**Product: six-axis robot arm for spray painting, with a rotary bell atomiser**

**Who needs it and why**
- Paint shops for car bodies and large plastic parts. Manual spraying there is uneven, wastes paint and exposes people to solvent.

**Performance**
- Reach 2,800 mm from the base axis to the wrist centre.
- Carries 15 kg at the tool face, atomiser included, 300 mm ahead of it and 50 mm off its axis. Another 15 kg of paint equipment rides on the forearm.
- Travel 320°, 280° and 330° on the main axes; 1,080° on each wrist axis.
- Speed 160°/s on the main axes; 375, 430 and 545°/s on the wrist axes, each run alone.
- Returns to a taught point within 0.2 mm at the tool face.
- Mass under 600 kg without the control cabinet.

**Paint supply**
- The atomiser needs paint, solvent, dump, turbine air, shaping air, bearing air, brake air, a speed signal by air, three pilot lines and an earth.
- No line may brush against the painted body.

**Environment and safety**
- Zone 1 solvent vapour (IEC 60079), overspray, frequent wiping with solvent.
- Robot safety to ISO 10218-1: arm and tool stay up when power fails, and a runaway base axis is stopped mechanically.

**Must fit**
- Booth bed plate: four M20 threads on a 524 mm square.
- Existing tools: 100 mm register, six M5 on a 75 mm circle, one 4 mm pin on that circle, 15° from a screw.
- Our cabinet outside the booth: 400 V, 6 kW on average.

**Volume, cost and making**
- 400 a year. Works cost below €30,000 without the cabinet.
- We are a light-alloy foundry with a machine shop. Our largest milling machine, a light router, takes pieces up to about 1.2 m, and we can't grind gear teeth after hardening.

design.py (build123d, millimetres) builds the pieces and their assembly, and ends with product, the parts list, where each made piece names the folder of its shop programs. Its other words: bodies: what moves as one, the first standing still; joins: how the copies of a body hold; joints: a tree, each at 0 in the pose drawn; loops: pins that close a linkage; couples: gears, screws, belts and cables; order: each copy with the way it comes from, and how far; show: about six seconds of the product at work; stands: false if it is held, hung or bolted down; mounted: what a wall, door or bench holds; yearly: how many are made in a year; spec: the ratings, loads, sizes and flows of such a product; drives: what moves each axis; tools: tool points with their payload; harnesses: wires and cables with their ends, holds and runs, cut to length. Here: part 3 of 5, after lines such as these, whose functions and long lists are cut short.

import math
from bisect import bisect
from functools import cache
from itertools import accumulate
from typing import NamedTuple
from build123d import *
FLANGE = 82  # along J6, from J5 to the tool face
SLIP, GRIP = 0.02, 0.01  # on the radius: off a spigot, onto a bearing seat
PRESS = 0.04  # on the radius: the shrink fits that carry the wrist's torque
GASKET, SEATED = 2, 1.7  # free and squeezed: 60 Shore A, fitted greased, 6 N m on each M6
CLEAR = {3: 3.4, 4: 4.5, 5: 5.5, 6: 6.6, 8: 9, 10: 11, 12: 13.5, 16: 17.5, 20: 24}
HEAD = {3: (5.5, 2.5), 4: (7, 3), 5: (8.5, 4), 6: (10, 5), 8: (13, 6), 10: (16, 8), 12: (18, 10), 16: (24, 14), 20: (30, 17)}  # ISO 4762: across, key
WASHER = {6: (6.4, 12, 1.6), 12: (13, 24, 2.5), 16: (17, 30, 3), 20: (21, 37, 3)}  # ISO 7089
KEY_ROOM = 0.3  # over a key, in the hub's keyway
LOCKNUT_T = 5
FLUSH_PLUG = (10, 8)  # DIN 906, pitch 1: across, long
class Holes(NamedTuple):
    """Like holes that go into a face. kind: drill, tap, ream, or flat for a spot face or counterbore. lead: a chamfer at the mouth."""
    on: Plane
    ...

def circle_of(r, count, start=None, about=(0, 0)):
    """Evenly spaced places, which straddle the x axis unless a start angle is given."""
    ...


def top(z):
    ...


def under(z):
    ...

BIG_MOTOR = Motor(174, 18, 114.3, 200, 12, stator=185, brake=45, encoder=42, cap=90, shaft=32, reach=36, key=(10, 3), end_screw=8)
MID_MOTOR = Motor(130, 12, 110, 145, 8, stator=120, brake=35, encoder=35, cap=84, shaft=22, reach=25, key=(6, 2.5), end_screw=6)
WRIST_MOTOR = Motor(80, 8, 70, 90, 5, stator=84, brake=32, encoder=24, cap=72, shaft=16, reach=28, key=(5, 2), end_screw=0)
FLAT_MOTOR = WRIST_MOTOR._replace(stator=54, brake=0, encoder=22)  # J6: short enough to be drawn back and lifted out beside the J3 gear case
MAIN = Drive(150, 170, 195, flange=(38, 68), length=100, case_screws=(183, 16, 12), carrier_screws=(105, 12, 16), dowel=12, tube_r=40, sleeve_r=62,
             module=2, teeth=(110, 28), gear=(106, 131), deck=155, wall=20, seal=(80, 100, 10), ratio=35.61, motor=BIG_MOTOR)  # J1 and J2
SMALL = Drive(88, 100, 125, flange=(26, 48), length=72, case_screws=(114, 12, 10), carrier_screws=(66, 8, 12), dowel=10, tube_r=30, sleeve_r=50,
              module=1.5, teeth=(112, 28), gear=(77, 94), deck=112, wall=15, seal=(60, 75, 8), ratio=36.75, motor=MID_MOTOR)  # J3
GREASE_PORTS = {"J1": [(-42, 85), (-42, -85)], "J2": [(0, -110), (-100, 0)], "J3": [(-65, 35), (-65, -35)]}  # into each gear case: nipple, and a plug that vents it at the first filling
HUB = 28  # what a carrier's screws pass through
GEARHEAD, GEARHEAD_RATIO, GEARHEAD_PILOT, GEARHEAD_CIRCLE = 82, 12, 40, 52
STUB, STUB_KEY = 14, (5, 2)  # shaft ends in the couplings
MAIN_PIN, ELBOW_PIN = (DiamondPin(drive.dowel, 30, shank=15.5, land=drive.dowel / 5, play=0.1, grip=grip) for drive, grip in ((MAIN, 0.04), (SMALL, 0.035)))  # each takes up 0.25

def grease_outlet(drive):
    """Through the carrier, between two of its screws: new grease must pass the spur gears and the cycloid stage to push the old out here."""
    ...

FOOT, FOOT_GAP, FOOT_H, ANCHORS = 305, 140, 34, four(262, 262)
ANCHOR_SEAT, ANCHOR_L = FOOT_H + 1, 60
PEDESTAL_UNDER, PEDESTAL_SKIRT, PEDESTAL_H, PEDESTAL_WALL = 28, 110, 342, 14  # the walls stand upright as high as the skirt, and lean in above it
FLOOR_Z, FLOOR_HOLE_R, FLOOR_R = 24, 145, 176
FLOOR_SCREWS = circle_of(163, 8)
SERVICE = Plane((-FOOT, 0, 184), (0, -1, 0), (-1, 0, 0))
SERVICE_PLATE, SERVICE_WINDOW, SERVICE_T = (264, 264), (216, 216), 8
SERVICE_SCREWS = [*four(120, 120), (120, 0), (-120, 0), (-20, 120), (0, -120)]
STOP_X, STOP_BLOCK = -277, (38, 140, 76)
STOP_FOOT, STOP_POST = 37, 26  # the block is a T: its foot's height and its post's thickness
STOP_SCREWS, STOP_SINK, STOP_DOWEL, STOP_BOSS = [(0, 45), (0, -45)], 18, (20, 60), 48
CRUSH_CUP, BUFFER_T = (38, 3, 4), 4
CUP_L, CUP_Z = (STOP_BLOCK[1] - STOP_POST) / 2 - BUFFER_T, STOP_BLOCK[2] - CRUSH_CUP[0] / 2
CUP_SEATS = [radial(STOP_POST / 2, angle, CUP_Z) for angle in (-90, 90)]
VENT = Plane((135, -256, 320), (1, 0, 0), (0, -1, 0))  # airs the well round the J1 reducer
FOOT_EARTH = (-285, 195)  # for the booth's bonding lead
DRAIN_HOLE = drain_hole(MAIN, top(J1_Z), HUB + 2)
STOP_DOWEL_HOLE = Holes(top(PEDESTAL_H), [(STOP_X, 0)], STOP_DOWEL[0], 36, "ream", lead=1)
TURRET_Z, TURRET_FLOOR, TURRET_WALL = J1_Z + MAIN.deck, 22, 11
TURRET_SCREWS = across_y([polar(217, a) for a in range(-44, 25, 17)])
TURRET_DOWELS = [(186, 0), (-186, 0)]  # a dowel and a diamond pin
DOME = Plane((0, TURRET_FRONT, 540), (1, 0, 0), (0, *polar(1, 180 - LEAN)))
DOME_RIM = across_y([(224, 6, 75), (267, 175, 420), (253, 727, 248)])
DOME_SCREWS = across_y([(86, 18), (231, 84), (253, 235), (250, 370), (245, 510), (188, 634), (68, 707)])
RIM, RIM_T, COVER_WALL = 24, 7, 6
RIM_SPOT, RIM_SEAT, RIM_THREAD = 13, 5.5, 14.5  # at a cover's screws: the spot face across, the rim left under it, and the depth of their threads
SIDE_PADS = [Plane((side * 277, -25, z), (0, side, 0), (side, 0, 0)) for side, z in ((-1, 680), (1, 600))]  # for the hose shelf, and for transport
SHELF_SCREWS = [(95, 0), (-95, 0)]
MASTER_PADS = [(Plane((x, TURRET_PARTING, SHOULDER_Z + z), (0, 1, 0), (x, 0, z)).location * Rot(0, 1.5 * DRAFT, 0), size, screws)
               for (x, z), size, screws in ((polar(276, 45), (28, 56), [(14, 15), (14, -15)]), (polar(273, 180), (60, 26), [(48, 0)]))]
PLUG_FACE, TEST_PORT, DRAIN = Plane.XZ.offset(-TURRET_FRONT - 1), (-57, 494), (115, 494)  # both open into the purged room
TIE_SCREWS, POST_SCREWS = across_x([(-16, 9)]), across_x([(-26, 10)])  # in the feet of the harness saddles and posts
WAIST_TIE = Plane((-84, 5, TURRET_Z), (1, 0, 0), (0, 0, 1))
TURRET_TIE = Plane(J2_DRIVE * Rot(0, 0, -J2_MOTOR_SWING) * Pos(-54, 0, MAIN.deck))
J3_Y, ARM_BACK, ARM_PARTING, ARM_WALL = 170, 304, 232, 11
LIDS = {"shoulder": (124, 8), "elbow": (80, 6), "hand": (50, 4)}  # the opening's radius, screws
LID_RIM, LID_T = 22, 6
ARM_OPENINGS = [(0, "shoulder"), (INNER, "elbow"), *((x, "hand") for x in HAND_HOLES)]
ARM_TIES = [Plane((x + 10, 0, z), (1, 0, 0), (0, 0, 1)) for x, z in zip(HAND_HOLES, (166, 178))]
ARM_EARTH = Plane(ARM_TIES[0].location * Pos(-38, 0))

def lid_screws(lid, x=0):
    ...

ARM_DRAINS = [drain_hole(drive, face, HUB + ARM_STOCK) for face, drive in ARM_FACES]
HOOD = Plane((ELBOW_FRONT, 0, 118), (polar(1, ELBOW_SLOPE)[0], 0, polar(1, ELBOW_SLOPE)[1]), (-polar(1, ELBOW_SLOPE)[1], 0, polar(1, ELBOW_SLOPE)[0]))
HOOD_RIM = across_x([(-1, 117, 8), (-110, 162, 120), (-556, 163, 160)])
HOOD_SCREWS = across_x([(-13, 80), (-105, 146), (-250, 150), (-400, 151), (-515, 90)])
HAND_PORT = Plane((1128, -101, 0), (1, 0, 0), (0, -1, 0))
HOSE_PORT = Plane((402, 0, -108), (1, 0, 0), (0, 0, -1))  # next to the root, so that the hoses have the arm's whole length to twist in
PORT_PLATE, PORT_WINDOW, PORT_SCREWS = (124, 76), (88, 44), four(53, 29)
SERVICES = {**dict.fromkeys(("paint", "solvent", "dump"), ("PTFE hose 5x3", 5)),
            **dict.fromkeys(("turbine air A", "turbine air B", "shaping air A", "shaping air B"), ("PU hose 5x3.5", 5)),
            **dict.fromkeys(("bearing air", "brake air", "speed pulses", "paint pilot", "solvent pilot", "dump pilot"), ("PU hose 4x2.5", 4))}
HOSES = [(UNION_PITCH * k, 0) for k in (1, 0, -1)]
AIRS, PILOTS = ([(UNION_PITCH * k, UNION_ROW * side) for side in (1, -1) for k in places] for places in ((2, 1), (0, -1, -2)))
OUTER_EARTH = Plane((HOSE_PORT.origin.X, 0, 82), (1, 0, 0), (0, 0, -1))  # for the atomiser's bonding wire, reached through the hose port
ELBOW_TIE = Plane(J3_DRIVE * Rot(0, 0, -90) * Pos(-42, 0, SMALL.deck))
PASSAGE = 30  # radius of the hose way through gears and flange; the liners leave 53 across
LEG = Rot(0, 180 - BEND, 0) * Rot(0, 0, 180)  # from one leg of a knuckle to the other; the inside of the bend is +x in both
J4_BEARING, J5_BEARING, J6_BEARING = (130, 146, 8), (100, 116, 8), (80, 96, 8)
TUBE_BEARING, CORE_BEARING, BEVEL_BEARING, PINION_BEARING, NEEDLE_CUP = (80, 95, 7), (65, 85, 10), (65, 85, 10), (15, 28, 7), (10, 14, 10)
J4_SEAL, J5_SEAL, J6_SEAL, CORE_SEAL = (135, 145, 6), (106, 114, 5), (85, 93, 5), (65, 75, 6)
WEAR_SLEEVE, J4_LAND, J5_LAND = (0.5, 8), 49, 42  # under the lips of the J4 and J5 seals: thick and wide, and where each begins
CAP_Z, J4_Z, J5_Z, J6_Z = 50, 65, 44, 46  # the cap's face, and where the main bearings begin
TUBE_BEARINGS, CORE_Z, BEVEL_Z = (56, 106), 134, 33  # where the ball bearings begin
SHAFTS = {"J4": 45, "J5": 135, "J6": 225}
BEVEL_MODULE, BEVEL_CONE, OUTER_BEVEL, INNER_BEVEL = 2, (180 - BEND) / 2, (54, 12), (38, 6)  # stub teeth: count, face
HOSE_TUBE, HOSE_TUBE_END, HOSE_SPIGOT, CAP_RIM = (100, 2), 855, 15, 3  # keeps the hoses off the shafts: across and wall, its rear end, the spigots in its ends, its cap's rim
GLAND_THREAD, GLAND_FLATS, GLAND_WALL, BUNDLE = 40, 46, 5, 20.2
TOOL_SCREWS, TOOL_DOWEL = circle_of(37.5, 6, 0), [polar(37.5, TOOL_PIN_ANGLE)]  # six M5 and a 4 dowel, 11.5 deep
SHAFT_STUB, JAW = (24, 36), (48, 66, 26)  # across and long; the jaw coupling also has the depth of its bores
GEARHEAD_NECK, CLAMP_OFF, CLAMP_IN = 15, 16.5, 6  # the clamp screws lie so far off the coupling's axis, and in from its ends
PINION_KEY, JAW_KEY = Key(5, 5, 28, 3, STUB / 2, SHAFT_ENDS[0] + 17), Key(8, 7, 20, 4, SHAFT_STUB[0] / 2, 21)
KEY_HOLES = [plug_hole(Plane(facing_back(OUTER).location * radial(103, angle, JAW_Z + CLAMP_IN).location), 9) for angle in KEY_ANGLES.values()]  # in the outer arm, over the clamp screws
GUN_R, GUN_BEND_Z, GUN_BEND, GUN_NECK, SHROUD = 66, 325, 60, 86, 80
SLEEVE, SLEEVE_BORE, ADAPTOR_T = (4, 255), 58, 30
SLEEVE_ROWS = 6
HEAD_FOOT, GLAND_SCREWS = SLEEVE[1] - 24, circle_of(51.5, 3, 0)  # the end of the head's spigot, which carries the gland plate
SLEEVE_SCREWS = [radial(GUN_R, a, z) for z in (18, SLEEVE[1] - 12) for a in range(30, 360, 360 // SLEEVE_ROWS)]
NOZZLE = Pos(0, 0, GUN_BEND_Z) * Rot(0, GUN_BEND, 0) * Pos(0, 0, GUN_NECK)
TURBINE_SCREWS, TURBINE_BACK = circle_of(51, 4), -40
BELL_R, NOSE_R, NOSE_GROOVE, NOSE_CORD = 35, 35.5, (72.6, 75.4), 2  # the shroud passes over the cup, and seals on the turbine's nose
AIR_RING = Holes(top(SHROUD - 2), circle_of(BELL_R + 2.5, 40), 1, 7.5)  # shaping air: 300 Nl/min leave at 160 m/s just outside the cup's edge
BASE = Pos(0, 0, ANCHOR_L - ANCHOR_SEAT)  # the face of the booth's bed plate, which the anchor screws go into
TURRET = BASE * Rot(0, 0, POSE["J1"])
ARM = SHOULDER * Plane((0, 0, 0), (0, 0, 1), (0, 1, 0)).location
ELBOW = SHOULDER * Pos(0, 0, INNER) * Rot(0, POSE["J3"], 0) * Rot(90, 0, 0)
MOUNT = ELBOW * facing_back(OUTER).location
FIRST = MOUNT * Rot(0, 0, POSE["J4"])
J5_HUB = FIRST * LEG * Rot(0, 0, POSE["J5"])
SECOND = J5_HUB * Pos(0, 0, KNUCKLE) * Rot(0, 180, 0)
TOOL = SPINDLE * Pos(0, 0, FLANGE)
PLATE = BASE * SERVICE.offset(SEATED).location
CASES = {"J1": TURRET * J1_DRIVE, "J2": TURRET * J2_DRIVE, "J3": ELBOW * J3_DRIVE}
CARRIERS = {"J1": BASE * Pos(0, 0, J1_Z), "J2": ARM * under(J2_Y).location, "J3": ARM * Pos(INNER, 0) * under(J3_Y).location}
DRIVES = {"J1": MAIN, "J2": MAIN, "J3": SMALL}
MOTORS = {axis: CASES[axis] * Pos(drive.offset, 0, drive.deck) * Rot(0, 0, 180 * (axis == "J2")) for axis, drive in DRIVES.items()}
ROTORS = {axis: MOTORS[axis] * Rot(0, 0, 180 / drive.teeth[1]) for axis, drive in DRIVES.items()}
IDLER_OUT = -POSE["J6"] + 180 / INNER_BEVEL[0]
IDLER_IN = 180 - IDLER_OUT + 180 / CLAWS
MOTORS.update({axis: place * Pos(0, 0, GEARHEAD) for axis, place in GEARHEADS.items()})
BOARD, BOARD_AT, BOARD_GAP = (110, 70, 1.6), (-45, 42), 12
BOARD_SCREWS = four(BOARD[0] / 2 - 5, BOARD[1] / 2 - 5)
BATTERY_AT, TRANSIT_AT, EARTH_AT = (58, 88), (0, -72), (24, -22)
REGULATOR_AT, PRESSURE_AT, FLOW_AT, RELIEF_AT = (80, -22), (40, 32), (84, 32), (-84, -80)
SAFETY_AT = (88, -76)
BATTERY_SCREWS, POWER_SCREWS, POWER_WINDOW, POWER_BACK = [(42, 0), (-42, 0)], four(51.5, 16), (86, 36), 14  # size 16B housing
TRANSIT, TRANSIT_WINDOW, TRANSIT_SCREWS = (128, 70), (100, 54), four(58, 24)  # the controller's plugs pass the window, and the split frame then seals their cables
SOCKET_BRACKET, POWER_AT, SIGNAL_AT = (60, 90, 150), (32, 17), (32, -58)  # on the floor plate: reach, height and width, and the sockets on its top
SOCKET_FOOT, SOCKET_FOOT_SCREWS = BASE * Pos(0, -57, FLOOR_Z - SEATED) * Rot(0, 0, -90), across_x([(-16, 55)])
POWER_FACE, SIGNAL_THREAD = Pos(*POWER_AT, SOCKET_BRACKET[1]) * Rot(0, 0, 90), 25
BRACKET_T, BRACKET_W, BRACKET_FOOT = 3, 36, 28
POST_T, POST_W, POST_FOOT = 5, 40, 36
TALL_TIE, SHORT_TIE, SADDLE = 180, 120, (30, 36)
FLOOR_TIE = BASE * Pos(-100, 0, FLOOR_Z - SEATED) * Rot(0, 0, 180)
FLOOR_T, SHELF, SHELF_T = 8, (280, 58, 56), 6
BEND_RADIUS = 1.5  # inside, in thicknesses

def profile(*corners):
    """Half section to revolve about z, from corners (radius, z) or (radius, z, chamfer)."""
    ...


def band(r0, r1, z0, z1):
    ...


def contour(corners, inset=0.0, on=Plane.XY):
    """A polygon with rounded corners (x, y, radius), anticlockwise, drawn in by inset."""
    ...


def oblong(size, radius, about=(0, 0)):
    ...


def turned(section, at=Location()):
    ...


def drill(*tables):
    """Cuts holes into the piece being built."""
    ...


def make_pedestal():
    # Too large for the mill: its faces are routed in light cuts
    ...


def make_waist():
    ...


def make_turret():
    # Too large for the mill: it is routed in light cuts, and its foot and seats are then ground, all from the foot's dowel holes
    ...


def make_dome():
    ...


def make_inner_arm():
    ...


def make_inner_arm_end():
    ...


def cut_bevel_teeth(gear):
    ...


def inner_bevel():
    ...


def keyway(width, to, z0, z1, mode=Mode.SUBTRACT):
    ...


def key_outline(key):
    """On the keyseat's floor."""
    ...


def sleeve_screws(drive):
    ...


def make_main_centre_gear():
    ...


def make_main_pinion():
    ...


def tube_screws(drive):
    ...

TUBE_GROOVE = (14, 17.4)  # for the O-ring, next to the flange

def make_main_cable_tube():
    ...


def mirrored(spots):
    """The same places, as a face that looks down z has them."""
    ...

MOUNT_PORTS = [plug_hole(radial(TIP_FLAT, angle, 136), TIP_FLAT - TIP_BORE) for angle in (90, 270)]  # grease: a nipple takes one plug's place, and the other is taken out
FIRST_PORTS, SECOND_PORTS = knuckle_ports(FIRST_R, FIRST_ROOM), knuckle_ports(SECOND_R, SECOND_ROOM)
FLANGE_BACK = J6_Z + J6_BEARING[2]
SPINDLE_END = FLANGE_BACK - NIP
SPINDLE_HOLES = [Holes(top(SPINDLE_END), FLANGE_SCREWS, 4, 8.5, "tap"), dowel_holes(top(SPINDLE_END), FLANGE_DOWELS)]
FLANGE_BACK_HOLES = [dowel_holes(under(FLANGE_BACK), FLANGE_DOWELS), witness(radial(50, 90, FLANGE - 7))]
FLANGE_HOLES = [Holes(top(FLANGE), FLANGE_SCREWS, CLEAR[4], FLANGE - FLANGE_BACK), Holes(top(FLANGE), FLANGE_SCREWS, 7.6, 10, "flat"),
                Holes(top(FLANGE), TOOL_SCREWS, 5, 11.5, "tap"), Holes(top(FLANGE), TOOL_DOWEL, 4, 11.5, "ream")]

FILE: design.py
def make_j6_spindle():
    r = J6_BEARING[0] / 2
    with BuildPart() as spindle:
        revolve(profile(*inner_bevel()[:-1], (inner_bevel()[-1][0], J6_Z - 4), (r + 2.5, J6_Z - 4, 0.5), (r + 2.5, J6_Z), (r + GRIP, J6_Z), (r + GRIP, SPINDLE_END, 0.5), (PASSAGE + 2, SPINDLE_END, 0.3),
                        (PASSAGE + 2, SPINDLE_END - 3), (PASSAGE, SPINDLE_END - 3)))
        cut_bevel_teeth(INNER_BEVEL)
        drill(*SPINDLE_HOLES)
    return spindle.part


def make_tool_flange():
    pilot, land = PASSAGE + 2 - 0.1, J6_SEAL[0] / 2  # the pilot only leads into the hardened spindle; two dowels place the flange
    with BuildPart() as flange:
        revolve(profile((PASSAGE, FLANGE_BACK - 2.5), (pilot, FLANGE_BACK - 2.5, 0.4), (pilot, FLANGE_BACK), (land, FLANGE_BACK, 0.6), (land, FLANGE - 11), (50 - SLIP, FLANGE - 11, 0.5), (50 - SLIP, FLANGE, 0.6), (PASSAGE, FLANGE, 1)))
        drill(*FLANGE_HOLES, *FLANGE_BACK_HOLES)
    return flange.part


# ================================================================ applicator
ADAPTOR_HOLES = [Holes(top(10), TOOL_SCREWS, CLEAR[5], 10), Holes(top(10), TOOL_DOWEL, 4, 10, "ream"), *(Holes(seat.offset(SLEEVE_BORE - GUN_R), [(0, 0)], 4, 14, "tap") for seat in SLEEVE_SCREWS[:SLEEVE_ROWS])]
SLEEVE_HOLES = [holes for seat in SLEEVE_SCREWS for holes in (Holes(seat, [(0, 0)], CLEAR[4], 9), Holes(seat, [(0, 0)], 7.6, 4.2, "flat"))]
HEAD_HOLES = [Holes(Plane(NOZZLE), TURBINE_SCREWS, 4, 14, "tap"), Holes(under(HEAD_FOOT), GLAND_SCREWS, 4, 11, "tap"),
              *(Holes(seat.offset(SLEEVE_BORE - GUN_R), [(0, 0)], 4, 11, "tap") for seat in SLEEVE_SCREWS[SLEEVE_ROWS:])]
SHROUD_THREAD = (120, 0, 10)


def make_applicator_adaptor():
    r = SLEEVE_BORE - 0.05
    with BuildPart() as adaptor:
        revolve(profile((PASSAGE, 0, 1), (50, 0), (50, -3, 0.5), (r + 4, -3, 1), (r + 4, SLEEVE[0]), (r, SLEEVE[0]), (r, ADAPTOR_T, 1), (46, ADAPTOR_T, 0.5), (46, 10), (PASSAGE, 10, 1)))
        drill(*ADAPTOR_HOLES)
    return adaptor.part


def make_applicator_sleeve():
    with BuildPart() as sleeve:
        revolve(profile((SLEEVE_BORE, SLEEVE[0], 0.6), (GUN_R, SLEEVE[0], 3), (GUN_R, SLEEVE[1], 0.6), (SLEEVE_BORE, SLEEVE[1], 0.6)))
        drill(*SLEEVE_HOLES)
    return sleeve.part


HEAD_BORE, TURBINE_SEAT = 45, 40.1
HEAD_SPIGOT = [(GUN_R, SLEEVE[1]), (SLEEVE_BORE - 0.1, SLEEVE[1]), (SLEEVE_BORE - 0.1, HEAD_FOOT, 1), (HEAD_BORE, HEAD_FOOT, 0.5), (HEAD_BORE, SLEEVE[1] + 4)]


def head_bend(r, near, far):
    """A solid bend of radius r. The legs' corners run from the axis toward the bend."""
    bend_r = GUN_R + 6
    lead = bend_r * math.tan(math.radians(GUN_BEND / 2))
    with BuildPart() as bend:
        revolve(profile(*near, (r, GUN_BEND_Z - lead), (0, GUN_BEND_Z - lead)))
        revolve(bend.faces().sort_by(Axis.Z)[-1], Axis((bend_r, 0, GUN_BEND_Z - lead), (0, 1, 0)), GUN_BEND)
        add(turned(profile(*far, (r, lead - GUN_NECK), (0, lead - GUN_NECK)), NOZZLE))
    return bend.part


def make_applicator_head():
    with BuildPart() as head:
        add(head_bend(GUN_R, [(0, HEAD_FOOT), *HEAD_SPIGOT[2::-1]], [(0, 0), (GUN_R, 0)]))
        add(head_bend(GUN_R - 6, [(0, HEAD_FOOT), (HEAD_BORE + 0.5, HEAD_FOOT), (HEAD_BORE, HEAD_FOOT + 0.5), HEAD_SPIGOT[-1]],
                      [(0, 0), (TURBINE_SEAT + 0.8, 0), (TURBINE_SEAT, -0.8), (TURBINE_SEAT, -14)]), mode=Mode.SUBTRACT)
        drill(*HEAD_HOLES)
    return head.part


def make_shroud():
    """Its hollow is the plenum of the shaping air."""
    r, deep, bore, face, wall = SHROUD_THREAD[0] / 2, SHROUD_THREAD[2], NOSE_R + 0.05, SHROUD - 2, SHROUD - 9
    with BuildPart() as shroud:
        with BuildSketch(Plane.XZ):
            with BuildLine():
                Polyline((41, face), (bore, face), (bore, wall + 1), (bore + 0.6, wall), (41, wall), (r - 3, 34), (r - 3, deep + 4),
                         (r + 0.3, deep + 4), (r + 0.3, deep), (r, deep), (r, 0), (GUN_R, 0), (GUN_R, 14))
                TangentArc((GUN_R, 14), (41, face), tangent=(0, 1))
            make_face()
        revolve(axis=Axis.Z)
        drill(AIR_RING)
    return shroud.part


# ================================================================ plates, gaskets and brackets
def plate(outline, thick, *holes, window=None):
    with BuildPart() as sheet:
        extrude(outline - window if window else outline, thick, (0, 0, 1))
        drill(*holes)
    return sheet.part


def disc(r):
    return Face(Wire.make_circle(r))


def through(spots, size, thick):
    return Holes(top(thick), spots, CLEAR[size], thick)


def gasket(outline, window, spots, size=6):
    return plate(outline, GASKET, through(spots, size, GASKET), window=window)


def shifted(spots, by):
    return [(x + by[0], y + by[1]) for x, y in spots]


SERVICE_THREADS = [Holes(top(SERVICE_T), spots, d, SERVICE_T + 3, "tap", fine) for spots, d, fine in (
    ([REGULATOR_AT, PRESSURE_AT, FLOW_AT, RELIEF_AT, SAFETY_AT], 16, 1.5), ([EARTH_AT], 6, 0),
    (shifted(BATTERY_SCREWS, BATTERY_AT) + shifted(TRANSIT_SCREWS, TRANSIT_AT), 4, 0), (shifted(BOARD_SCREWS, BOARD_AT), 3, 0))]
FLOOR_THREADS = [Holes(top(FLOOR_T), [tuple((seat * Pos(*spot)).position)[:2] for seat, spots in ((FLOOR_TIE, TIE_SCREWS), (SOCKET_FOOT, SOCKET_FOOT_SCREWS)) for spot in spots], 5, FLOOR_T + 2, "tap")]
PORT_THREADS = [Holes(top(LID_T), spots, d, LID_T + 2, "tap", 1) for spots, d in ((HOSES, 12), (AIRS + PILOTS, 8))]


def make_service_plate():
    return plate(contour(oblong(SERVICE_PLATE, 12)), SERVICE_T, through(SERVICE_SCREWS, 6, SERVICE_T), Holes(top(SERVICE_T), [BATTERY_AT], 17, SERVICE_T), *SERVICE_THREADS,
                 window=contour(oblong(TRANSIT_WINDOW, 4, TRANSIT_AT)))


def make_service_gasket():
    return gasket(contour(oblong(SERVICE_PLATE, 12)), contour(oblong(SERVICE_WINDOW, 14)), SERVICE_SCREWS)


def make_floor_plate():
    return plate(disc(FLOOR_R), FLOOR_T, through(FLOOR_SCREWS, 6, FLOOR_T), *FLOOR_THREADS)


def make_floor_gasket():
    return gasket(disc(FLOOR_R), disc(FLOOR_HOLE_R + 3), FLOOR_SCREWS)


def make_dome_gasket():
    return gasket(contour(DOME_RIM, 0.5), contour(DOME_RIM, RIM), DOME_SCREWS)


def make_elbow_gasket():
    return gasket(contour(HOOD_RIM, 0.5), contour(HOOD_RIM, RIM), HOOD_SCREWS)


def lid(kind):
    return plate(disc(LIDS[kind][0] + LID_RIM), LID_T, through(lid_screws(kind), 6, LID_T))


def lid_gasket(kind):
    return gasket(disc(LIDS[kind][0] + LID_RIM), disc(LIDS[kind][0]), lid_screws(kind))


def make_shoulder_lid():
    return lid("shoulder")


def make_shoulder_lid_gasket():
    return lid_gasket("shoulder")


def make_elbow_lid():
    return lid("elbow")


def make_elbow_lid_gasket():
    return lid_gasket("elbow")


def make_hand_lid():
    return lid("hand")


def make_hand_lid_gasket():
    return lid_gasket("hand")


def make_hose_plate():
    return plate(contour(oblong(PORT_PLATE, 10)), LID_T, through(PORT_SCREWS, 5, LID_T), *PORT_THREADS)


def make_port_cover():
    return plate(contour(oblong(PORT_PLATE, 10)), LID_T, through(PORT_SCREWS, 5, LID_T))


def make_gland_plate():
    return plate(disc(SLEEVE_BORE - 0.5), GLAND_WALL, through(GLAND_SCREWS, 4, GLAND_WALL), window=disc(GLAND_THREAD / 2 + 0.2))


def folded(path, thick, width):
    """Sheet bent along a path in XZ, which is its middle line, and as wide as given."""
    with BuildPart() as sheet:
        with BuildSketch(Plane.XZ):
            with BuildLine():
                FilletPolyline(*path, radius=(BEND_RADIUS + 0.5) * thick)
            trace(line_width=thick)
        extrude(amount=width / 2, both=True)
    return sheet.part


TIE_EYES = [(0, 10), (0, -10)]  # a cable tie passes through both


def post_path(height, thick=POST_T, foot=POST_FOOT):
    half = thick / 2
    return [(-foot, half), (-half, half), (-half, height)]


def step_path(reach, height):
    level = height - BRACKET_T / 2
    return [*post_path(level, BRACKET_T, BRACKET_FOOT), (reach, level)]


SADDLE_PATH, SOCKET_PATH = step_path(*SADDLE), step_path(*SOCKET_BRACKET[:2])
SOCKET_THREADS = [Holes(Plane(POWER_FACE), POWER_SCREWS, 4, BRACKET_T + 2, "tap")]
SHELF_PATH = [(4 - SHELF[2] / 2, SHELF_T / 2), (SHELF[2] / 2 + 8, SHELF_T / 2), (SHELF[2] / 2 + 8, SHELF[1])]


def tie_post(height):
    with BuildPart() as post:
        add(folded(post_path(height), POST_T, POST_W))
        drill(through(POST_SCREWS, 5, POST_T), Holes(Plane((0, 0, height - 12), (0, 0, 1), (1, 0, 0)), TIE_EYES, 7, POST_T))
    return post.part


def make_tall_tie_post():
    return tie_post(TALL_TIE)


def make_short_tie_post():
    return tie_post(SHORT_TIE)


def make_tie_saddle():
    reach, height = SADDLE
    with BuildPart() as saddle:
        add(folded(SADDLE_PATH, BRACKET_T, BRACKET_W))
        drill(through(TIE_SCREWS, 5, BRACKET_T), Holes(top(height), shifted(TIE_EYES, (reach - 14, 0)), 7, BRACKET_T))
    return saddle.part


def make_socket_bracket():
    """Holds the power and signal sockets inside the purged room."""
    _, height, width = SOCKET_BRACKET
    with BuildPart() as bracket:
        add(folded(SOCKET_PATH, BRACKET_T, width))
        extrude(POWER_FACE * contour(oblong(POWER_WINDOW, 4)), -BRACKET_T, mode=Mode.SUBTRACT)
        drill(through(SOCKET_FOOT_SCREWS, 5, BRACKET_T), Holes(top(height), [SIGNAL_AT], SIGNAL_THREAD + 0.4, BRACKET_T), *SOCKET_THREADS)
    return bracket.part


def make_hose_shelf():
    with BuildPart() as shelf:
        add(folded(SHELF_PATH, SHELF_T, SHELF[0]))
        drill(through([spot[::-1] for spot in SHELF_SCREWS], 16, SHELF_T))
    return shelf.part


STOP_HOLES = [through(STOP_SCREWS, 16, STOP_FOOT), Holes(top(STOP_FOOT), STOP_SCREWS, 25, STOP_SINK, "flat"), Holes(under(0), [(0, 0)], STOP_DOWEL[0], 26, "ream", lead=1),
              Holes(CUP_SEATS[0], [(0, 0)], 6, STOP_POST + 2, "tap")]


def make_stop_block():
    wide, long, high = STOP_BLOCK
    with BuildPart() as block:
        Box(wide, long, STOP_FOOT, align=(Align.CENTER, Align.CENTER, Align.MIN))
        Box(wide, STOP_POST, high, align=(Align.CENTER, Align.CENTER, Align.MIN))
        drill(*STOP_HOLES)
    return block.part


def make_crush_cup():
    r, wall, floor = CRUSH_CUP[0] / 2, *CRUSH_CUP[1:]
    with BuildPart() as cup:
        revolve(profile((CLEAR[6] / 2, 0), (r, 0, 0.5), (r, CUP_L, 0.5), (r - wall, CUP_L, 0.5), (r - wall, floor, 0.5), (CLEAR[6] / 2, floor)))
    return cup.part


# ================================================================ bought parts
@cache
def make_screw(d, length):
    across, key = HEAD[d]
    with BuildPart() as screw:
        revolve(profile((0, -length), (d / 2, -length, min(0.12 * d, 0.6)), (d / 2, 0), (across / 2, 0), (across / 2, d, 0.09 * d), (0, d)))
        with BuildSketch(top(d)):
            RegularPolygon(key / 2, 6, major_radius=False)
        extrude(amount=-0.55 * d, mode=Mode.SUBTRACT)
    return screw.part


def round_part(*corners):
    with BuildPart() as part:
        revolve(profile(*corners))
    return part.part


def make_dowel(d, length):
    return round_part((0, 0), (d / 2, 0, d / 12), (d / 2, length, d / 12), (0, length))


def make_diamond_pin(pin):
    r, head, lead = (pin.d + pin.grip) / 2, (pin.d - pin.play) / 2, pin.d / 12
    slope = math.tan(math.radians(30))
    point = math.sqrt(head ** 2 - (pin.land / 2) ** 2) + pin.land / 2 / slope
    with BuildPart() as part:
        revolve(profile((0, 0), (r, 0, lead), (r, pin.shank), (head, pin.shank), (head, pin.length, lead), (0, pin.length)))
        with BuildSketch(top(pin.shank)):
            Circle(pin.d)
            Polygon((point * slope, 0), (0, point), (-point * slope, 0), (0, -point), align=None, mode=Mode.SUBTRACT)
        extrude(amount=pin.length, mode=Mode.SUBTRACT)
    return part.part


def make_washer(bore, across, thick):
    return round_part((bore / 2, 0), (across / 2, 0), (across / 2, thick), (bore / 2, thick))


def make_buffer():
    r, shank = CRUSH_CUP[0] / 2, CRUSH_CUP[0] / 2 - CRUSH_CUP[1] + 0.15
    return round_part((0, -8), (shank, -8, 1), (shank, 0), (r, 0), (r, BUFFER_T, 1), (0, BUFFER_T))


def make_needle_cup():
    bore, across, wide = NEEDLE_CUP
    return make_washer(bore + 0.03, across, wide)  # pressed in, its needles stand on an F8 circle


def make_spring_pin(d, length):
    r = d / 2 + SLIP  # as it presses on its hole
    return round_part((d / 5, 0), (r, 0, d / 12), (r, length, d / 12), (d / 5, length))


def make_wear_sleeve(seal):
    return make_washer(seal[0] - 2 * (WEAR_SLEEVE[0] + PRESS), seal[0], WEAR_SLEEVE[1])


def make_set_screw(d, length, cone_tip=0):
    with BuildPart() as screw:
        revolve(profile((0, -length), (d / 2, -length, (d - cone_tip) / 2 if cone_tip else 0.6), (d / 2, 0, 0.4), (0, 0)))
        with BuildSketch():
            RegularPolygon(d / 4, 6, major_radius=False)
        extrude(amount=-4, mode=Mode.SUBTRACT)
    return screw.part


CLAMP_SEATS = [Plane((CLAMP_OFF, 6, z), (1, 0, 0), (0, 1, 0)) for z in (CLAMP_IN, JAW[1] - CLAMP_IN)]
CLAMP_THREADS = [Holes(seat.offset(-7), [(0, 0)], 6, 16, "tap") for seat in CLAMP_SEATS]


def make_jaw_coupling():
    """Two slit clamping hubs, each with a keyway opposite its slit, and between them the jaws with their preloaded spider."""
    r, end, deep, bore = JAW[0] / 2, *JAW[1:], SHAFT_STUB[0] / 2
    with BuildPart() as coupling:
        revolve(profile((0, deep), (bore, deep), (bore, 0, 1), (r, 0, 0.5), (r, deep), (r - 1, deep), (r - 1, end - deep), (r, end - deep), (r, end, 0.5), (STUB / 2, end, 0.5),
                        (STUB / 2, end - deep), (0, end - deep)))
        for z, key in ((0, JAW_KEY), (end - deep, PINION_KEY)):
            with Locations((0, 0, z)):
                Box(key.r + key.proud + KEY_ROOM, key.width, deep, align=(Align.MAX, Align.CENTER, Align.MIN), mode=Mode.SUBTRACT)
            keyway(2, r, z, z + deep)
        drill(*CLAMP_THREADS, *(holes for seat in CLAMP_SEATS for holes in (Holes(seat, [(0, 0)], CLEAR[6], 6, "flat"), Holes(seat.offset(r), [(0, 0)], 10.6, r, "flat"))))
    return coupling.part


def make_inner_ring(bore, across, wide):
    r, depth = bore / 2, (across - bore) / 2
    return round_part((r, 0, 0.3), (r + depth / 3, 0), (r + depth / 3, 0.2 * wide), (r + 0.5 * depth, 0.2 * wide), (r + 0.8 * depth - 0.03, wide / 2), (r + 0.5 * depth, 0.8 * wide),
                      (r + depth / 3, 0.8 * wide), (r + depth / 3, wide), (r, wide, 0.3))


def make_outer_ring(bore, across, wide):
    r, depth = across / 2, (across - bore) / 2
    return round_part((r, 0, 0.3), (r, wide, 0.3), (r - 0.4 * depth, wide), (r - 0.4 * depth, 0.7 * wide + 0.02), (r - 0.2 * depth, wide / 2), (r - 0.4 * depth, 0.3 * wide - 0.02), (r - 0.4 * depth, 0))


def make_seal(bore, across, wide):
    r0, r1 = bore / 2, across / 2 + 0.15  # its rubber rim is sold oversize; the lip is drawn as it lies on the shaft
    return round_part((r0, wide / 2), (r0 + 1, 0), (r1, 0), (r1, wide), (r0 + 1, wide))


def make_o_ring(r, cord=3):
    with BuildPart() as ring:
        Torus(r, cord / 2)
    return ring.part


def make_key(key):
    with BuildPart() as part:
        extrude(key_outline(key), key.height)
    return part.part


def carrier_threads(drive):
    r, count, size = drive.carrier_screws
    return [Holes(under(0), circle_of(r, count), size, size + 11, "tap"), Holes(under(14), tube_screws(drive), 5, 10, "tap")]


def sleeve_threads(drive):
    return [Holes(top(drive.gear[0] + 3), sleeve_screws(drive), 6, 12, "tap")]


def make_reducer_carrier(drive):
    r, top_z, race = drive.carrier_r, drive.length, drive.length / 2
    with BuildPart() as carrier:
        revolve(profile((drive.tube_r + 22, 0, 0.5), (r - 10, 0), (r - 10, 2.4), (r - 6, 2.4), (r - 6, 0), (r, 0, 0.8), (r, race - 16), (r + 5, race - 11), (r + 5, race + 11), (r, race + 16), (r, top_z),
                        (drive.sleeve_r, top_z), (drive.sleeve_r, top_z - 10), (drive.sleeve_r + 4, top_z - 14), (drive.sleeve_r, top_z - 18), (drive.sleeve_r, top_z - 36),
                        (drive.tube_r + 2, top_z - 36), (drive.tube_r + 2, 14), (drive.tube_r + 22, 14)))
        drill(*carrier_threads(drive), Holes(under(0), circle_of(drive.carrier_screws[0], 2, 0), drive.dowel, 16, "ream"), Holes(top(top_z), [grease_outlet(drive)], 9, top_z, "flat"))
    return carrier.part


def make_reducer_case(drive):
    r, race, (z0, z1), pilot = drive.carrier_r + 0.04, drive.length / 2, drive.flange, drive.case_r - SLIP
    circle, count, size = drive.case_screws
    with BuildPart() as case:
        revolve(profile((r, 8), (pilot, 8, 1), (pilot, z0), (drive.flange_r, z0, 1), (drive.flange_r, z1, 1), (pilot, z1), (pilot, z1 + 6), (pilot - 2.4, z1 + 6), (pilot - 2.4, z1 + 10), (pilot, z1 + 10),
                        (pilot, drive.length, 1), (r, drive.length), (r, race + 16), (r + 5, race + 11), (r + 5, race - 11), (r, race - 16)))
        drill(Holes(top(z1), circle_of(circle, count), CLEAR[size], z1 - z0, "flat"))
    return case.part

def make_reducer_input(drive):
    r, z = drive.sleeve_r - 0.03, drive.length
    with BuildPart() as sleeve:
        revolve(profile((drive.tube_r + 2, z - 35), (r, z - 35), (r, z - 18), (r + 4, z - 14), (r, z - 10), (r, drive.gear[0] + 3, 0.5), (drive.tube_r + 2, drive.gear[0] + 3)))
        drill(*sleeve_threads(drive))
    return sleeve.part


def octagon(across, z):
    return top(z) * Face(Wire.make_polygon(circle_of(across / 2 / math.cos(math.pi / 8), 8)))


def power_socket(motor):
    """Mouth of a motor's power socket, which looks away from the shaft."""
    return 14, -motor.square / 2 - 16, motor.stator / 2 - 10


def encoder_socket(motor):
    """Mouth of the encoder's socket, which looks along -y."""
    return -18, -motor.cap / 2 - 4, motor.encoder / 2 - 2


def make_stator(motor):
    with BuildPart() as stator:
        Box(motor.square, motor.square, motor.flange, align=(Align.CENTER, Align.CENTER, Align.MIN))
        Cylinder(motor.circle / 2 + motor.screw + 1, 3 * motor.flange, mode=Mode.INTERSECT)
        extrude(octagon(motor.square - 4, motor.flange), motor.stator - motor.flange, (0, 0, 1))
        revolve(profile((0, -3), (motor.spigot / 2 - SLIP, -3, 0.5), (motor.spigot / 2 - SLIP, 0), (0, 0)))
        if motor in (WRIST_MOTOR, FLAT_MOTOR):
            with Locations((motor.square / 2 + 5, 0, 34)):  # power and encoder sockets, side by side
                Box(16, 40, 32)
        else:
            x, y, z = power_socket(motor)
            with Locations((x, y + 2, z - 20)):
                Box(32, 34, 28)
            add(turned(band(0, 11.5, z - 8, z), Pos(x, y)))
        drum, neck = motor.square / 4 + 0.5, motor.shaft / 2 + 3.04
        revolve(profile((0, -3), (neck, -3), (neck, 20), (drum, 20), (drum, motor.stator - 14), (8.04, motor.stator - 14), (8.04, motor.stator), (0, motor.stator)), mode=Mode.SUBTRACT)
        drill(through(circle_of(motor.circle / 2, 4), motor.screw, motor.flange))
    return stator.part


def rotor_threads(motor):
    return [Holes(under(-motor.reach), [(0, 0)], motor.end_screw, 20, "tap")]


def make_rotor(motor):
    r, drum, end = motor.shaft / 2 - GRIP, motor.square / 4, motor.stator + 14
    with BuildPart() as rotor:
        revolve(profile((0, -motor.reach), (r, -motor.reach, 0.6), (r, -5), (r + 3, -5), (r + 3, 20.05), (drum, 20.05), (drum, motor.stator - 14.05), (8, motor.stator - 14.05), (8, end), (0, end)))
        keyway(motor.key[0] - 0.02, motor.shaft / 2 + motor.key[1], 1 - motor.reach, -6, Mode.ADD)
        if motor.end_screw:
            drill(*rotor_threads(motor))
    return rotor.part


def make_brake(motor):
    return plate(octagon(motor.square - 6, 0), motor.brake, window=disc(8.5))


def make_encoder(motor):
    with BuildPart() as encoder:
        revolve(profile((8.5, 0), (motor.cap / 2, 0), (motor.cap / 2 - 1, motor.encoder, 5), (0, motor.encoder), (0, 15), (8.5, 15)))
        if motor in (BIG_MOTOR, MID_MOTOR):
            add(turned(band(0, 7, 0, 16), Pos(*encoder_socket(motor)) * Rot(-90, 0, 0)))
    return encoder.part


GEARHEAD_THREADS = [Holes(under(0), circle_of(GEARHEAD_CIRCLE / 2, 4, 0), 5, 10, "tap"), Holes(top(GEARHEAD), circle_of(WRIST_MOTOR.circle / 2, 4), 5, 12, "tap")]


def make_gearhead_case():
    with BuildPart() as case:
        revolve(profile((0, -3), (GEARHEAD_PILOT / 2 - SLIP, -3, 0.5), (GEARHEAD_PILOT / 2 - SLIP, 0), (30, 0), (30, GEARHEAD - 20), (0, GEARHEAD - 20)))
        extrude(contour(oblong((WRIST_MOTOR.square,) * 2, 8), on=top(GEARHEAD)), -20)
        revolve(profile((0, -3), (8.54, -3), (8.54, 16), (22, 16), (22, 40), (14.04, 40), (14.04, 46), (18, 46), (18, 70), (14.04, 70), (14.04, GEARHEAD - 4), (WRIST_MOTOR.spigot / 2, GEARHEAD - 4),
                        (WRIST_MOTOR.spigot / 2, GEARHEAD), (0, GEARHEAD)), mode=Mode.SUBTRACT)
        drill(*GEARHEAD_THREADS)
    return case.part


def make_gearhead_output():
    with BuildPart() as shaft:
        revolve(profile((0, -40), (STUB / 2 - SLIP, -40, 1), (STUB / 2 - SLIP, -GEARHEAD_NECK), (8.5, -GEARHEAD_NECK), (8.5, 16.05), (21.5, 16.05), (21.5, 39.95), (0, 39.95)))
        keyway(STUB_KEY[0] - 0.02, STUB / 2 + STUB_KEY[1], -38, -16, Mode.ADD)
    return shaft.part


def make_gearhead_input():
    r, floor, end = WRIST_MOTOR.shaft / 2, GEARHEAD - WRIST_MOTOR.reach - 1, GEARHEAD - 5.1
    with BuildPart() as hub:
        revolve(profile((0, 40.5), (14, 40.5), (14, 46.05), (17.5, 46.05), (17.5, 69.95), (14, 69.95), (14, end), (r, end, 0.5), (r, floor), (0, floor)))
        keyway(WRIST_MOTOR.key[0], r + WRIST_MOTOR.key[1] + KEY_ROOM, floor, end)
    return hub.part


TURBINE_PORTS = dict(zip([*SERVICES, "earth"], circle_of(30, len(SERVICES) + 1, 0)))
TURBINE_EARTH = Holes(Plane(Pos(*TURBINE_PORTS["earth"]) * under(TURBINE_BACK).location), [(0, 0)], 6, 11, "tap")


def make_turbine():
    r, floor, (g0, g1) = SHROUD_THREAD[0] / 2, NOSE_R - 0.75 * NOSE_CORD, NOSE_GROOVE
    driving, shaping = ([f"{use} air {hose}" for hose in "AB"] for use in ("turbine", "shaping"))
    depths, outlets = {"paint": 17, **dict.fromkeys(driving, 29), **dict.fromkeys(shaping, 62)}, [Vector(TURBINE_PORTS[name]).normalized() for name in shaping]
    with BuildPart() as turbine:
        revolve(profile((0, TURBINE_BACK), (40, TURBINE_BACK, 1), (40, 0), (r, 0), (r, 10, 0.7), (NOSE_R, 10), (NOSE_R, g0), (floor, g0), (floor, g1), (NOSE_R, g1), (NOSE_R, SHROUD - 2, 0.6),
                        (33, SHROUD - 2), (17, 50), (10.04, 50), (10.04, -10), (24, -10), (24, -20), (0, -20)))
        drill(through(TURBINE_SCREWS, 4, 10), TURBINE_EARTH, Holes(top(-20), [(0, 0)], 4.5, 8, "flat"),
              *(Holes(under(TURBINE_BACK), mirrored([TURBINE_PORTS[name]]), 0.75 * d, depths.get(name, 10), "flat") for name, (_, d) in SERVICES.items()),
              Holes(top(-11), [tuple(0.87 * v for v in TURBINE_PORTS[name]) for name in driving], 7, 8, "flat"),  # the nozzles onto the wheel
              Holes(top(60), circle_of(20, 3, 30), 7, 70, "flat"),  # the exhaust, which leaves behind the cup
              *(Holes(Plane(out * NOSE_R + Vector(0, 0, 18), z_dir=out), [(0, 0)], 5, 6, "flat") for out in outlets))  # into the shroud
        keyway(3.4, TURBINE_PORTS["paint"][0], -27, -23.5)  # from the paint port to the bell's bore
    return turbine.part


def make_bell():
    return round_part((2, -19.95), (23.5, -19.95), (23.5, -10.05), (10, -10.05), (10, 52), (16, 52), (BELL_R, SHROUD + 4), (BELL_R - 1, SHROUD + 4), (12, 62), (2, 62))


def fitting(d, inside, flats, *outside, bore=0):
    """Screws into a wall from above: its shank, a hexagon, and round steps (across, long)."""
    with BuildPart() as part:
        with BuildSketch():
            RegularPolygon(flats / 2, 6, major_radius=False)
        extrude(amount=7)
        z = 7
        revolve(profile((0, -inside), (d / 2, -inside, 0.8), (d / 2, 0), (0, 0)))
        for across, long in outside:
            revolve(profile((0, z), (across / 2, z), (across / 2, z + long, 1), (0, z + long)))
            z += long
        if bore:
            Cylinder(bore / 2, 300, mode=Mode.SUBTRACT)
    return part.part


def make_plug(d, across):
    with BuildPart() as plug:
        revolve(profile((0, -10), (d / 2, -10, 1), (d / 2, 0), (across / 2, 0), (across / 2, 6, 1.5), (0, 6)))
        with BuildSketch(top(6)):
            RegularPolygon(d / 4 + 1, 6, major_radius=False)
        extrude(amount=-8, mode=Mode.SUBTRACT)
    return plug.part


def make_power_socket():
    with BuildPart() as socket:
        extrude(contour(oblong((114, 44), 5)), 5)
        extrude(contour(oblong((92, 42), 6)), 44)
        extrude(contour(oblong(POWER_WINDOW, 5), 1), -POWER_BACK)
        drill(through(POWER_SCREWS, 4, 5))
    return socket.part


def make_cable_transit():
    with BuildPart() as transit:
        extrude(contour(oblong(TRANSIT, 8)), 5)
        extrude(contour(oblong(TRANSIT_WINDOW, 4), -2), 38)
        add([turned(profile((0, 38), (r, 38), (r, 44, 2), (0, 44)), Pos(x, 0)) for x, r in ((20, 21), (-26, 13))])
        drill(through(TRANSIT_SCREWS, 4, 5))
    return transit.part


def make_locknut(d, flats):
    with BuildPart() as nut:
        with BuildSketch():
            RegularPolygon(flats / 2, 6, major_radius=False)
            Circle(d / 2, mode=Mode.SUBTRACT)
        extrude(amount=LOCKNUT_T)
    return nut.part


def make_battery_box():
    with BuildPart() as box:
        extrude(contour(oblong((96, 24), 5)), 5)
        extrude(contour(oblong((72, 64), 6)), 34)
        revolve(band(0, 8, -SERVICE_T - 4, 0))
        drill(through(BATTERY_SCREWS, 4, 5))
    return box.part


def make_spacer():
    with BuildPart() as spacer:
        with BuildSketch():
            RegularPolygon(2.75, 6, major_radius=False)
        extrude(amount=BOARD_GAP)
        revolve(band(0, 1.5, -6, 0))
        drill(Holes(top(BOARD_GAP), [(0, 0)], 3, 8, "tap"))
    return spacer.part


def make_encoder_board():
    with BuildPart() as board:
        Box(*BOARD, align=(Align.CENTER, Align.CENTER, Align.MIN))
        drill(Holes(top(BOARD[2]), BOARD_SCREWS, 3.2, BOARD[2]))
    return board.part


def make_vent_tube():
    with BuildPart() as tube:
        with BuildLine():
            FilletPolyline((0, 0, -16), (0, 0, 28), (54, 42, 46), (150, 38, 52), radius=30)
        with BuildSketch(top(-16)):
            Circle(6)
            Circle(4, mode=Mode.SUBTRACT)
        sweep()
    return tube.part


# ================================================================ assembly
def several(part, frames, spots=((0, 0),)):
    """A copy at each spot of each frame."""
    frames = frames if isinstance(frames, list) else [frames]
    return [frame * Pos(*spot) * part for frame in frames for spot in spots]


def up(z):
    return Pos(0, 0, z)


def down(z):
    return under(z).location


def on_axes(frames, axes, then=Location()):
    return [frames[axis] * then for axis in axes]


BIG, WRIST = ("J1", "J2"), tuple(SHAFTS)
DOME_SEAT, HOOD_SEAT, PORT_SEAT, COVER_SEAT = TURRET * DOME.location, *(ELBOW * face.location for face in (HOOD, HOSE_PORT, HAND_PORT))
LID_SEATS = {kind: [ARM * Pos(x, 0, ARM_BACK) for x, each in ARM_OPENINGS if each == kind] for kind in LIDS}
SHELF_SEAT, TRANSPORT_SEAT = (TURRET * pad.location for pad in SIDE_PADS)
POSTS = [TURRET * WAIST_TIE.location, TURRET * TURRET_TIE.location, ELBOW * ELBOW_TIE.location]
SADDLES = [FLOOR_TIE, *(ARM * seat.location for seat in ARM_TIES)]
STOP = BASE * Pos(STOP_X, 0, PEDESTAL_H)
CUPS = [STOP * seat.location for seat in CUP_SEATS]
J5_LEG, J6_LEG, GUN = FIRST * LEG, SECOND * LEG, TOOL * NOZZLE
IDLERS = [J5_HUB * Rot(0, 0, IDLER_IN), SECOND * Rot(0, 0, IDLER_OUT)]
BEVEL_SEATS = [frame * up(BEVEL_Z) for frame in (MOUNT, *IDLERS)]
PLUG_HOLES = {"pedestal": (BASE, 0, [DRAIN_HOLE]), "outer arm": (ELBOW, 1, KEY_HOLES), "mount": (MOUNT, 0, MOUNT_PORTS), "first": (FIRST, 0.2, FIRST_PORTS),
              "second": (SECOND, 0.2, SECOND_PORTS), "inner arm": (ARM, 0, ARM_DRAINS)}
PLUGGED = [(place, frame * holes.on.location * up(-sunk)) for place, (frame, sunk, tables) in PLUG_HOLES.items() for holes in tables]
OUTSIDE, BOARD_SEAT = PLATE * up(SERVICE_T), PLATE * Pos(*BOARD_AT) * Rot(0, 180, 0)
POWER_SEAT, SIGNAL_SEAT = SOCKET_FOOT * POWER_FACE, SOCKET_FOOT * Pos(*SIGNAL_AT, SOCKET_BRACKET[1])
GLANDS = [MOUNT * up(HOSE_TUBE_END + CAP_RIM), TOOL * up(HEAD_FOOT)]
EARTH_STUDS = [PLATE * Pos(*EARTH_AT) * down(0), BASE * Pos(*FOOT_EARTH, FOOT_H - 2), ARM * ARM_EARTH.location, ELBOW * OUTER_EARTH.location, GUN * TURBINE_EARTH.on.location]
NIPPLES, VENT_PLUGS = ([CASES[axis] * Pos(*GREASE_PORTS[axis][k], drive.deck) for axis, drive in DRIVES.items()] for k in (0, 1))
CORD = 2.5  # the O-rings under the motors' spigots and round the cable tubes, each in a gap of 2

if __name__ == "__main__":
    assembly = Compound(children=[
        BASE * make_pedestal(),  # Pedestal
        *several(make_washer(*WASHER[20]), BASE * up(ANCHOR_SEAT - 3), ANCHORS),  # Anchor washer
        *several(make_screw(20, ANCHOR_L), BASE * up(ANCHOR_SEAT), ANCHORS),  # Anchor screw
        BASE * up(FLOOR_Z - GASKET) * make_floor_gasket(),  # Floor gasket
        BASE * up(FLOOR_Z - SEATED - FLOOR_T) * make_floor_plate(),  # Floor plate
        *several(make_screw(6, 20), BASE * down(FLOOR_Z - SEATED - FLOOR_T), FLOOR_SCREWS),  # Floor screw
        BASE * SERVICE.location * make_service_gasket(),  # Service gasket
        PLATE * make_service_plate(),  # Service plate
        *several(make_screw(6, 20), OUTSIDE, SERVICE_SCREWS),  # Service screw
        OUTSIDE * Pos(*TRANSIT_AT) * make_cable_transit(),  # Cable transit
        OUTSIDE * Pos(*BATTERY_AT) * make_battery_box(),  # Battery box
        *several(make_screw(4, 12), OUTSIDE * up(5), shifted(TRANSIT_SCREWS, TRANSIT_AT) + shifted(BATTERY_SCREWS, BATTERY_AT)),  # Socket screw
        SOCKET_FOOT * make_socket_bracket(),  # Socket bracket
        *several(make_screw(5, 10), SOCKET_FOOT * up(BRACKET_T), SOCKET_FOOT_SCREWS),  # Bracket screw
        POWER_SEAT * make_power_socket(),  # Power socket
        *several(make_screw(4, 10), POWER_SEAT * up(5), POWER_SCREWS),  # Power screw
        SIGNAL_SEAT * fitting(SIGNAL_THREAD, 12, 30, (23, 26)),  # Signal socket
        SIGNAL_SEAT * down(-BRACKET_T) * make_locknut(SIGNAL_THREAD, 30),  # Signal nut
        OUTSIDE * Pos(*SAFETY_AT) * fitting(16, 12, 19, (12, 12)),  # Safety socket
        OUTSIDE * Pos(*REGULATOR_AT) * fitting(16, 20, 22, (38, 32), (16, 12), bore=4),  # Purge regulator
        OUTSIDE * Pos(*PRESSURE_AT) * fitting(16, 14, 22, (24, 34)),  # Pressure switch
        OUTSIDE * Pos(*FLOW_AT) * fitting(16, 14, 22, (24, 26), (18, 16), bore=8),  # Flow switch
        OUTSIDE * Pos(*RELIEF_AT) * fitting(16, 10, 22, (20, 22), (24, 12)),  # Relief valve
        *several(make_washer(*WASHER[6]), EARTH_STUDS),  # Earth washer
        *several(make_screw(6, 10), [stud * up(1.6) for stud in EARTH_STUDS]),  # Earth screw
        *several(make_spacer(), BOARD_SEAT, BOARD_SCREWS),  # Board spacer
        BOARD_SEAT * up(BOARD_GAP) * make_encoder_board(),  # Encoder board
        *several(make_screw(3, 8), BOARD_SEAT * up(BOARD_GAP + BOARD[2]), BOARD_SCREWS),  # Board screw
        BASE * VENT.location * make_vent_tube(),  # Vent tube
        STOP * make_stop_block(),  # Stop block
        *several(make_screw(16, 50), STOP * up(STOP_FOOT - STOP_SINK), STOP_SCREWS),  # Stop screw
        STOP * up(1 - STOP_DOWEL_HOLE.depth) * make_dowel(*STOP_DOWEL),  # Stop dowel
        *several(make_crush_cup(), CUPS),  # Crush cup
        *several(make_screw(6, 16), [seat * up(CRUSH_CUP[2]) for seat in CUPS]),  # Cup screw
        *several(make_buffer(), [seat * up(CUP_L) for seat in CUPS]),  # Buffer
        *several(make_set_screw(*FLUSH_PLUG), [seat for _, seat in PLUGGED]),  # Flush plug

        *several(make_reducer_carrier(MAIN), on_axes(CARRIERS, BIG)),  # Main reducer carrier
        *several(make_reducer_case(MAIN), on_axes(CASES, BIG)),  # Main reducer case
        *several(make_reducer_input(MAIN), on_axes(CASES, BIG)),  # Main reducer input
        *several(make_o_ring(MAIN.carrier_r - 8), on_axes(CARRIERS, BIG, up(1.2))),  # Main carrier O-ring
        *several(make_o_ring(MAIN.case_r - 1.2), on_axes(CASES, BIG, up(MAIN.flange[1] + 8))),  # Main case O-ring
        *several(make_dowel(MAIN.dowel, 30), on_axes(CARRIERS, BIG, Pos(MAIN.carrier_screws[0], 0, -16))),  # Main dowel
        *several(make_diamond_pin(MAIN_PIN), on_axes(CARRIERS, BIG, Pos(-MAIN.carrier_screws[0], 0, -16))),  # Main diamond pin
        *several(make_washer(*WASHER[16]), on_axes(CARRIERS, BIG, down(-HUB)), circle_of(*MAIN.carrier_screws[:2])),  # Main carrier washer
        *several(make_screw(16, 55), on_axes(CARRIERS, BIG, down(-HUB - WASHER[16][2])), circle_of(*MAIN.carrier_screws[:2])),  # Main carrier screw
        *several(make_screw(12, 50), on_axes(CASES, BIG, down(MAIN.flange[0])), circle_of(*MAIN.case_screws[:2])),  # Main case screw
        *several(make_main_cable_tube(), on_axes(CARRIERS, BIG)),  # Main cable tube
        *several(make_o_ring(MAIN.tube_r + 1, CORD), on_axes(CARRIERS, BIG, up(sum(TUBE_GROOVE) / 2))),  # Main tube O-ring
        *several(make_o_ring((BIG_MOTOR.spigot - CORD) / 2, CORD), on_axes(MOTORS, BIG, up(-4))),  # Main motor O-ring
        *several(fitting(10, 8, 14, (4.5, 4), (6.5, 5)), NIPPLES),  # Grease nipple
        *several(make_plug(10, 14), VENT_PLUGS),  # Grease plug
        *several(make_screw(5, 14), on_axes(CARRIERS, BIG, down(8)), tube_screws(MAIN)),  # Main tube screw
        *several(make_seal(*MAIN.seal), on_axes(CASES, BIG, up(MAIN.deck - MAIN.seal[2]))),  # Main shaft seal
        *several(make_main_centre_gear(), on_axes(CASES, BIG)),  # Main centre gear
        *several(make_screw(6, 16), on_axes(CASES, BIG, up(MAIN.gear[0] + 10)), sleeve_screws(MAIN)),  # Main gear screw
        *several(make_stator(BIG_MOTOR), on_axes(MOTORS, BIG)),  # Main stator
        *several(make_rotor(BIG_MOTOR), on_axes(ROTORS, BIG)),  # Main rotor
        MOTORS["J2"] * up(BIG_MOTOR.stator) * make_brake(BIG_MOTOR),  # Main brake
        *several(make_encoder(BIG_MOTOR), [MOTORS["J1"] * up(BIG_MOTOR.stator), MOTORS["J2"] * up(BIG_MOTOR.stator + BIG_MOTOR.brake)]),  # Main encoder
        *several(make_main_pinion(), on_axes(ROTORS, BIG)),  # Main pinion
        *several(make_washer(8.4, 37, 3), on_axes(ROTORS, BIG, down(-BIG_MOTOR.reach - 1))),  # Main end washer
        *several(make_screw(8, 20), on_axes(ROTORS, BIG, down(-BIG_MOTOR.reach - 4))),  # Main end screw
        *several(make_screw(12, 35), on_axes(MOTORS, BIG, up(BIG_MOTOR.flange)), circle_of(BIG_MOTOR.circle / 2, 4)),  # Main motor screw

        TURRET * make_waist(),  # Waist
        TURRET * Pos(*TURRET_DOWELS[0], TURRET_Z - 16) * make_dowel(12, 30),  # Turret dowel
        TURRET * Pos(*TURRET_DOWELS[1], TURRET_Z - 16) * make_diamond_pin(MAIN_PIN),  # Turret diamond pin
        TURRET * make_turret(),  # Turret
        *several(make_screw(12, 50), TURRET * down(TURRET_Z - 30), mirrored(TURRET_SCREWS)),  # Turret screw
        TURRET * PLUG_FACE.location * Pos(*TEST_PORT) * make_plug(16, 28),  # Small plug
        TURRET * PLUG_FACE.location * Pos(*DRAIN) * make_plug(24, 48),  # Large plug
        SHELF_SEAT * Rot(0, 0, 90) * make_hose_shelf(),  # Hose shelf
        *several(make_screw(16, 25), SHELF_SEAT * up(SHELF_T), SHELF_SCREWS),  # Shelf screw
        *several(make_screw(16, 20), TRANSPORT_SEAT, SHELF_SCREWS),  # Transport screw
        *several(make_screw(8, 10), [TURRET * pad * Pos(*spot) for pad, _, screws in MASTER_PADS for spot in screws]),  # Pad screw
        DOME_SEAT * make_dome_gasket(),  # Dome gasket
        DOME_SEAT * up(SEATED) * make_dome(),  # Dome
        *several(make_screw(6, 20), DOME_SEAT * up(SEATED + RIM_SEAT), DOME_SCREWS),  # Dome screw

        ARM * make_inner_arm(),  # Inner arm
        ARM * make_inner_arm_end(),  # Inner arm end
        *several(make_shoulder_lid_gasket(), LID_SEATS["shoulder"]),  # Shoulder lid gasket
        *several(make_shoulder_lid(), LID_SEATS["shoulder"][0] * up(SEATED)),  # Shoulder lid
        *several(make_elbow_lid_gasket(), LID_SEATS["elbow"]),  # Elbow lid gasket
        *several(make_elbow_lid(), LID_SEATS["elbow"][0] * up(SEATED)),  # Elbow lid
        *several(make_hand_lid_gasket(), LID_SEATS["hand"]),  # Hand lid gasket
        *several(make_hand_lid(), [seat * up(SEATED) for seat in LID_SEATS["hand"]]),  # Hand lid
        *several(make_screw(6, 16), ARM * up(ARM_BACK + SEATED + LID_T), [spot for x, kind in ARM_OPENINGS for spot in lid_screws(kind, x)]),  # Lid screw
        *several(make_tall_tie_post(), POSTS[:2]),  # Tall tie post
        POSTS[2] * make_short_tie_post(),  # Short tie post
        *several(make_tie_saddle(), SADDLES),  # Tie saddle
        *several(make_screw(5, 10), [seat * up(BRACKET_T) for seat in SADDLES], TIE_SCREWS),  # Tie screw
        *several(make_screw(5, 12), [seat * up(POST_T) for seat in POSTS], POST_SCREWS),  # Post screw

        CARRIERS["J3"] * make_reducer_carrier(SMALL),  # Elbow reducer carrier
